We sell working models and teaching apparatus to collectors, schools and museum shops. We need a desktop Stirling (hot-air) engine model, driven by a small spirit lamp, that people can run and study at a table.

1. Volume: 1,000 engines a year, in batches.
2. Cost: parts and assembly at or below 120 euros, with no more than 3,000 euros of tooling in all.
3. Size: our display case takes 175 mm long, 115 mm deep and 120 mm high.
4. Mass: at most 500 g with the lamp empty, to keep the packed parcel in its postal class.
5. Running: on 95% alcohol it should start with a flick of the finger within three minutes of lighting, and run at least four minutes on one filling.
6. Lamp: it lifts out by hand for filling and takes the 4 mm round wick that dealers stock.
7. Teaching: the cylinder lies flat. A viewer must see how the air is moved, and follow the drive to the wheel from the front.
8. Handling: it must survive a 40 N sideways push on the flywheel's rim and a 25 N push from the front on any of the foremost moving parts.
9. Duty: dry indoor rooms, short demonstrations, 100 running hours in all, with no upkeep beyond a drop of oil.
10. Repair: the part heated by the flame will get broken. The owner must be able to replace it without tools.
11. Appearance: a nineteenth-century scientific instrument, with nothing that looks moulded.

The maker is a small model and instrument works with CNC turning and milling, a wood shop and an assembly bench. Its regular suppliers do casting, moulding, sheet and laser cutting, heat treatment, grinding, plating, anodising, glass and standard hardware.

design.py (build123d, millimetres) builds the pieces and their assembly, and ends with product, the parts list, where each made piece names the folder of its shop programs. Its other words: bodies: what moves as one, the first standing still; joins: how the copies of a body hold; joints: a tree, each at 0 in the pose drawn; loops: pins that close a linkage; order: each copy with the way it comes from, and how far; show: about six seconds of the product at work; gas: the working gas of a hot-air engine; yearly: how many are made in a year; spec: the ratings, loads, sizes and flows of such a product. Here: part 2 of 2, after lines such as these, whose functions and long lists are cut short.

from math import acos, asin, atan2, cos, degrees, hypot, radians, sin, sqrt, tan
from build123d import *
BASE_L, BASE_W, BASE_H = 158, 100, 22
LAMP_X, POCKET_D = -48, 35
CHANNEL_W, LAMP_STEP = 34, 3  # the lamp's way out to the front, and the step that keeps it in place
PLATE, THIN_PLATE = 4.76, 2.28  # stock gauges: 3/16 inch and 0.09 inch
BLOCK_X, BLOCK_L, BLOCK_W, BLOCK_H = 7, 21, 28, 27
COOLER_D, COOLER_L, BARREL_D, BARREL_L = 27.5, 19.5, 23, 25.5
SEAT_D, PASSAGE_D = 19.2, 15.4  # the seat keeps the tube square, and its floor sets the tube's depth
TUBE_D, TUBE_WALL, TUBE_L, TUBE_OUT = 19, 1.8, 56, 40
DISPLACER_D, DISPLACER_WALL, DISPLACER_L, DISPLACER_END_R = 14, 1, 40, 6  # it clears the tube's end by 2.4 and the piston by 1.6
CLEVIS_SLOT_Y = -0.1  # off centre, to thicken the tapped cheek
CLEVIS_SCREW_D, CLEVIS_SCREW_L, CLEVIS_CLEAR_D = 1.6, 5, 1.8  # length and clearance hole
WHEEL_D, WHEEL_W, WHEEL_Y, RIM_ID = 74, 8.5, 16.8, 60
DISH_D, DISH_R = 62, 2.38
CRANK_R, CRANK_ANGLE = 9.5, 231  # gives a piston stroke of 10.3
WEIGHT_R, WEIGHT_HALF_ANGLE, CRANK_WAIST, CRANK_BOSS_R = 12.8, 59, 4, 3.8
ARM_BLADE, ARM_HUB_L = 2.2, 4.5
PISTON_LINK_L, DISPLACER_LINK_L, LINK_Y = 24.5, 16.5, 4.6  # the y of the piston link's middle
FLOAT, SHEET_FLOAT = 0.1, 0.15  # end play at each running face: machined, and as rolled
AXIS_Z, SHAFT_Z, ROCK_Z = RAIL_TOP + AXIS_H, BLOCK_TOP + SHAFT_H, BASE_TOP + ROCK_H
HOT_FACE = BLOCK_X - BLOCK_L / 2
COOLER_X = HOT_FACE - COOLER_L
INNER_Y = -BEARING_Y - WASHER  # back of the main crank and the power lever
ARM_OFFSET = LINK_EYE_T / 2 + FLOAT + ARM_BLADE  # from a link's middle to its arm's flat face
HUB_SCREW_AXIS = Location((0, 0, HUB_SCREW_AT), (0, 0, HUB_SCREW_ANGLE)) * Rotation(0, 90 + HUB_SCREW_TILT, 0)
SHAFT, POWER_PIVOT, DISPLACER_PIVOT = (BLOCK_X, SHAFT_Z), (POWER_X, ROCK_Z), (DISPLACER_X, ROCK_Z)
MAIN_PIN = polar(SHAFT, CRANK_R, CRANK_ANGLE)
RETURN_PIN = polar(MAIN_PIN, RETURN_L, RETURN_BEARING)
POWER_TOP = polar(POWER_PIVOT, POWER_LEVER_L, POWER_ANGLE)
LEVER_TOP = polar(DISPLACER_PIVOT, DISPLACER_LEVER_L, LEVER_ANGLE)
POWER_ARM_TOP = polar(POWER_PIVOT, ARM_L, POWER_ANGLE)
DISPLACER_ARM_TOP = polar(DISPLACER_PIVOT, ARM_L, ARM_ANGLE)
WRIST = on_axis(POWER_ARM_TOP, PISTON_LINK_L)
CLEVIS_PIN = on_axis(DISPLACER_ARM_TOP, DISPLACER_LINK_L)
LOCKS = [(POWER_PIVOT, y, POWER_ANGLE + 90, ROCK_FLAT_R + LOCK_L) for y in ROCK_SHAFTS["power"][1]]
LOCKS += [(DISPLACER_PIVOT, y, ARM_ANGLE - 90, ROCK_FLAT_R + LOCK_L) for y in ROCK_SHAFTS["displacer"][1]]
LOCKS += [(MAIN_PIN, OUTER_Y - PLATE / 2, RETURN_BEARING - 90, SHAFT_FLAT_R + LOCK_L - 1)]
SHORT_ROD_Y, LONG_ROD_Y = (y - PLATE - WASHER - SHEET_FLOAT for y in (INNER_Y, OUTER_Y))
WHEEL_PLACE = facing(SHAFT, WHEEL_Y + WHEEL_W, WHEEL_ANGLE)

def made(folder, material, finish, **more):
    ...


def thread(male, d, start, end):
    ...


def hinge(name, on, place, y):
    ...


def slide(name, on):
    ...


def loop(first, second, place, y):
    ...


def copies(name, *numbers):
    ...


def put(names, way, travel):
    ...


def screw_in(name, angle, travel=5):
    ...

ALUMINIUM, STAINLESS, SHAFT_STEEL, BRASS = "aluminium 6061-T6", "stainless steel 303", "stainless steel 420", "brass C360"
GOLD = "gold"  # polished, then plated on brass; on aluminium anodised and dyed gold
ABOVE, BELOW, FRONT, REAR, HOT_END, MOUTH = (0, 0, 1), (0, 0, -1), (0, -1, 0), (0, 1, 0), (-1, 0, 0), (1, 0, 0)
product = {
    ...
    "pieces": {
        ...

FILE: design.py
        "Displacer lever": made("displacer_lever", ALUMINIUM, GOLD),
        "Inner arm": made("inner_arm", ALUMINIUM, GOLD),
        "Ribbed spacer": made("ribbed_spacer", BRASS, GOLD),
        "Pivot bush": made("pivot_bush", STAINLESS, "stainless steel"),

        "Arm sleeve": made("arm_sleeve", "alloy steel 42CrMo4", "nickel"),  # as sold, 30 HRC: its thin wall bears the M3 screw
        "Wick holder": made("wick_holder", BRASS, "nickel"),
        "Lamp handle": made("lamp_handle", "stainless steel 304", "stainless steel"),  # carries little heat to the fingers
        "Hot tube": {"bought": "borosilicate tube 19 +-0.15 x 1.8 x 56 +-0.5, round end, square fire-polished mouth", "material": "glass", "finish": "clear", "grams": 12},
        "Displacer": {"bought": "borosilicate tube 14 x 1 x 40, round end", "material": "glass", "finish": "clear", "grams": 4},
        "Lamp bottle": {"bought": "dark glass spirit bottle 32 x 10, tooled neck, bore 11.4 +-0.2", "material": "glass", "finish": "#20241f glass", "grams": 5},
        "Wick": {"bought": "round lamp wick 4 mm", "material": "felt", "finish": "#dcc9a5 fabric", "grams": 0.1},
        # The two rings are one unit; its balls and shields are drawn with the outer ring
        "Bearing outer ring": {"bought": "flanged ball bearing MF84ZZ 4 x 8 x 3", "material": "bearing steel 100Cr6", "finish": "steel"},
        "Bearing inner ring": {"bought": "flanged ball bearing MF84ZZ 4 x 8 x 3", "material": "bearing steel 100Cr6", "finish": "steel"},
        "Rail bearing outer ring": {"bought": "flanged ball bearing MF63ZZ 3 x 6 x 2.5", "material": "bearing steel 100Cr6", "finish": "steel"},
        "Rail bearing inner ring": {"bought": "flanged ball bearing MF63ZZ 3 x 6 x 2.5", "material": "bearing steel 100Cr6", "finish": "steel"},
        "Shim": {"bought": "bearing shim ring 4 x 6 x 0.5", "material": "stainless steel 304", "finish": "stainless steel"},
        "Rock shim": {"bought": "bearing shim ring 3 x 4.5 x 0.5", "material": "stainless steel 304", "finish": "stainless steel"},
        "Clip spacer": {"bought": "plain spacer for M3, 4.5 x 3", "material": "stainless steel 304", "finish": "stainless steel"},
        "Clevis screw": {"bought": "miniature pan head screw M1.6 x 5, head 2.4", "material": "cold-heading steel C10C",
                         "finish": "nickel", "threads": [thread(True, 1.6, 0, -CLEVIS_SCREW_L)]},
        "O-ring": {"bought": "ORING 18.5x1.5 silicone", "material": "silicone"},
        "Lamp seal": {"bought": "ORING 9x1.5 silicone", "material": "silicone"},
        "Foot": {"bought": "FOOT 10x2"},
        "Wrist pin": {"bought": "bearing roller 2.5 x 5, hardened and ground", "material": "bearing steel 100Cr6", "finish": "steel"},
        "Dowel": {"bought": "ISO2338 2x6"},
        "E-clip": {"bought": "DIN6799 2.3"},
        "Base washer": {"bought": "large washer ISO 7093, 3.2 x 9 x 0.8", "material": "mild steel S235", "finish": "zinc steel"},
        "Pivot washer": {"bought": "ISO7089 M2.5"},
        "Block screw": {"bought": "ISO4762 M2.5x16"},
        "Rail screw": {"bought": "ISO4762 M3x20"},
        "Housing screw": {"bought": "ISO4762 M2.5x12", "finish": "stainless steel"},
        "Link screw": {"bought": "ISO4762 M3x6", "finish": "stainless steel"},
        "Lever screw": {"bought": "ISO4762 M2.5x5", "finish": "stainless steel"},
        "Return crank screw": {"bought": "ISO4762 M2.5x4", "finish": "stainless steel"},
        "Pivot screw": {"bought": "ISO7045 M2.5x8", "finish": "blackened steel"},
        "Crank screw": {"bought": "ISO4026 M3x6"},
        "Flywheel screw": {"bought": "ISO4026 M3x4"}},
    "bodies": {
        "frame": ["Base-1"],
        "crank": ["Crankshaft-1", "Flywheel-1", "Flywheel screw-1", "Main crank-1", "Crank screw-1", "Crank pin-1",
                  "Return crank-1", "Return crank screw-1", "Pivot washer-2", "Pivot bush-2", "Pivot screw-2",
                  *copies("Shim", 1, 2, 3), *copies("Bearing inner ring", 1, 2)],
        "short rod": ["Short rod-1"],
        "long rod": ["Long rod-1"],
        "power rocker": ["Power shaft-1", "Power lever-1", "Inner arm-1", "E-clip-1", "Pivot washer-1", "Pivot bush-1",
                         "Pivot screw-1", "Rock shim-1", "Clip spacer-1", *copies("Lever screw", 1, 2),
                         *copies("Rail bearing inner ring", 1, 3)],
        "displacer rocker": ["Displacer shaft-1", "Displacer lever-1", "Inner arm-2", "E-clip-2", "Ribbed spacer-1",
                             "Pivot washer-3", "Pivot bush-3", "Pivot screw-3", "Rock shim-2", "Clip spacer-2",
                             *copies("Lever screw", 3, 4), *copies("Rail bearing inner ring", 2, 4)],
        "piston link": ["Piston link-1", "Arm sleeve-1", "Link screw-1"],
        "displacer link": ["Displacer link-1", "Arm sleeve-2", "Link screw-2"],
        "piston": ["Piston-1", "Wrist pin-1"],
        "displacer": ["Displacer-1", "Displacer plug-1", "Displacer rod-1", "Clevis-1", "Clevis sleeve-1", "Clevis screw-1"]},

    "joins": [
        # Every screw, and the displacer rod's stud, go in with thread locker
        *[[name, "Base-1", "glue"] for name in copies("Foot", 1, 2, 3, 4)],  # self-adhesive
        *[[name, "Block-1", "press"] for name in copies("Dowel", 1, 2, 3, 4)],
        # Retaining compound holds the outer rings, and cures with the shafts in; the shafts slide out of the inner rings
        *[[f"Rail bearing outer ring-{n}", f"Rail-{(n + 1) // 2}", "glue"] for n in (1, 2, 3, 4)],
        *[[f"Bearing outer ring-{n}", f"Bearing housing-{n}", "glue"] for n in (1, 2)],
        *[["Hot tube-1", name, "press"] for name in copies("O-ring", 1, 2)],  # pushed home dry by hand, held by the rubber's grip
        ["Cooler-1", "Block-1", "press"],
        ["Wrist pin-1", "Piston-1", "glue"],  # slid in dry; a drop of retaining compound then goes into the hole's mouth
        ["Liner-1", "Cooler-1", "glue"],  # retaining compound, which also seals the gap
        # Rod, plug and glass cure together in a jig, which centres the glass on the rod and sets the length from its tip to the rod's shoulder
        ["Displacer rod-1", "Displacer plug-1", "glue"],  # retaining compound for 200 C
        ["Displacer-1", "Displacer plug-1", "glue"],  # heat-resistant silicone
        ["Crank pin-1", "Main crank-1", "press"],  # in a fixture: the pin's flat sets the displacer's lead
        ["Lamp bottle-1", "Base-1", "rests"],
        ["Lamp handle-1", "Wick holder-1", "press"],  # opposite the vent
        ["Lamp seal-1", "Lamp bottle-1", "press"],  # the holder is plugged in by hand, and the rubber's grip carries the lamp
        ["Wick-1", "Wick holder-1", "press"]],  # drawn through by hand and held by friction

    "joints": [
        # The crank turns all round, and so do its pins in the rods; the loops swing the rockers 31 and 42 degrees and end both strokes
        hinge("crank", "frame", SHAFT, 0),
        hinge("short rod", "crank", MAIN_PIN, SHORT_ROD_Y - THIN_PLATE / 2),
        hinge("long rod", "crank", RETURN_PIN, LONG_ROD_Y - THIN_PLATE / 2),
        hinge("power rocker", "frame", POWER_PIVOT, 0),
        hinge("displacer rocker", "frame", DISPLACER_PIVOT, 0),
        hinge("piston link", "power rocker", POWER_ARM_TOP, LINK_Y + ARM_OFFSET - ARM_BLADE / 2),
        hinge("displacer link", "displacer rocker", DISPLACER_ARM_TOP, CLEVIS_SLOT_Y - ARM_OFFSET + ARM_BLADE / 2),
        slide("piston", "frame"), slide("displacer", "piston")],
    "loops": [
        loop("short rod", "power rocker", POWER_TOP, SHORT_ROD_Y - THIN_PLATE / 2),
        loop("long rod", "displacer rocker", LEVER_TOP, LONG_ROD_Y - THIN_PLATE / 2),
        loop("piston link", "piston", WRIST, LINK_Y),
        loop("displacer link", "displacer", CLEVIS_PIN, CLEVIS_SLOT_Y)],
    "gas": {"crank": "crank", "turns": 1, "seed": [COOLER_X - 2, 0, AXIS_Z + (DISPLACER_D + PASSAGE_D) / 4],
            "box": [[COOLER_X - TUBE_OUT - 1, -12, AXIS_Z - 12], [HOT_FACE + BARREL_L, 12, AXIS_Z + 12]],
            "hot_from": [LAMP_X + TUBE_D / 2, 0, AXIS_Z], "hot_way": [-1, 0, 0]},
    "order": [
        {"put": ["Base-1"]},
        put(copies("Foot", 1, 2, 3, 4), BELOW, 5),
        {"group": "engine", "steps": [
            {"put": ["Block-1"]},
            put(copies("Dowel", 1, 2, 3, 4), BELOW, 5),
            put("Cooler-1", HOT_END, 30),
            put("Liner-1", MOUTH, 30),
            put(copies("O-ring", 1, 2), HOT_END, 16),
            put(copies("Rail", 1, 2), BELOW, 15),
            put(copies("Block screw", 1, 2), BELOW, 18),
            {"group": "piston", "steps": [{"put": ["Piston-1"]}, put("Piston link-1", MOUTH, 8), put("Wrist pin-1", REAR, 8)]},
            put("@piston", MOUTH, 30),
            {"group": "displacer", "steps": [
                {"put": ["Displacer plug-1"]}, put("Displacer rod-1", MOUTH, 8), put("Displacer-1", HOT_END, 10)]},
            put("@displacer", HOT_END, 65),
            put("Clevis-1", MOUTH, 6),
            {"group": "link", "steps": [{"put": ["Displacer link-1"]}, put("Clevis sleeve-1", FRONT, 5)]},
            put("@link", MOUTH, 8),
            put("Clevis screw-1", FRONT, 6),  # to 0.1 N m
            put("Hot tube-1", HOT_END, 45),
            *[put([f"Rail bearing outer ring-{n}", f"Rail bearing inner ring-{n}"], FRONT, 4) for n in (1, 2, 3, 4)],
            put(copies("Inner arm", 1, 2), BELOW, 30),
            put(["Power shaft-1", "Displacer shaft-1"], FRONT, 50),
            put(copies("Clip spacer", 1, 2), REAR, 6),
            put(copies("E-clip", 1, 2), ABOVE, 8),
            put(copies("Rock shim", 1, 2), FRONT, 16),
            put(["Power lever-1", "Ribbed spacer-1"], FRONT, 16),
            put("Displacer lever-1", FRONT, 8),
            put("Arm sleeve-1", REAR, 4), put("Link screw-1", REAR, 6),
            put("Arm sleeve-2", FRONT, 4), put("Link screw-2", FRONT, 6),
            # The outer levers set the shafts' end play; the inner arms are locked last, where their links have put them
            *[screw_in(f"Lever screw-{n + 1}", LOCKS[n][2]) for n in (0, 2, 1, 3)]]},
        put("@engine", ABOVE, 10),
        put(copies("Base washer", 1, 2, 3, 4), BELOW, 12),
        put(copies("Rail screw", 1, 2, 3, 4), BELOW, 32),  # to 0.2 N m, which the walnut bears
        put(copies("Bearing housing", 1, 2), ABOVE, 10),
        put(["Bearing outer ring-1", "Bearing inner ring-1"], FRONT, 5),
        put(["Bearing outer ring-2", "Bearing inner ring-2"], REAR, 5),
        put("Crankshaft-1", REAR, 40),
        put(copies("Housing screw", 1, 2, 3, 4), ABOVE, 14),  # tightened with the shaft in, which squares the housings on their spigots
        put("Flywheel-1", REAR, 25),
        put("Flywheel screw-1", Plane(WHEEL_PLACE * HUB_SCREW_AXIS).z_dir, 5),
        put("Shim-1", FRONT, 8),
        {"group": "crank", "steps": [{"put": ["Main crank-1"]}, put("Crank pin-1", REAR, 15)]},
        put("@crank", FRONT, 8),
        screw_in("Crank screw-1", CRANK_ANGLE + 180, WEIGHT_R),
        put(["Shim-2", "Pivot washer-1"], FRONT, 10),
        put("Short rod-1", FRONT, 10),
        put(["Shim-3", "Pivot bush-1"], FRONT, 8),
        put(["Return crank-1", "Pivot screw-1"], FRONT, 10),
        screw_in("Return crank screw-1", LOCKS[4][2]),
        put(copies("Pivot washer", 2, 3), FRONT, 5),
        put("Long rod-1", FRONT, 5),
        put(copies("Pivot bush", 2, 3), FRONT, 5),
        put(copies("Pivot screw", 2, 3), FRONT, 10),
        {"group": "lamp", "steps": [
            {"put": ["Wick holder-1"]}, put("Lamp handle-1", BELOW, 5), put("Lamp seal-1", BELOW, 4), put("Wick-1", BELOW, 15), put("Lamp bottle-1", BELOW, 20)]},
        {"put": ["@lamp"], "path": [[0, 0, LAMP_STEP + FLOAT], [0, -BASE_W, 0]]}],
    "spec": {
        "size": [BASE_L, BASE_W, None],
        "hot": {"Wick-1": 700},  # the flame above the wick, which itself stays wet and cool; it keeps the tube's tip near 300 C
        "loads": [{"in": "Hot tube-1", "bar": 0.6},
                  {"on": "Flywheel-1", "newtons": 50, "way": REAR, "at": [BLOCK_X, WHEEL_Y, SHAFT_Z + DISH_D / 2 + 2]},
                  {"on": "Power lever-1", "newtons": 30, "way": REAR, "at": [POWER_TOP[0], INNER_Y - PLATE, POWER_TOP[1]]}],
        # The starting flick against the air's pressure; once running, the piston drives the crank
        "work": [{"drive": "crank", "by": "finger", "out": "piston", "travel": 10, "newtons": 5}]},
    "show": [{"move": {"crank": 360}, "seconds": 2}, {"move": {"crank": 2160}, "seconds": 4, "steady": True}],
}
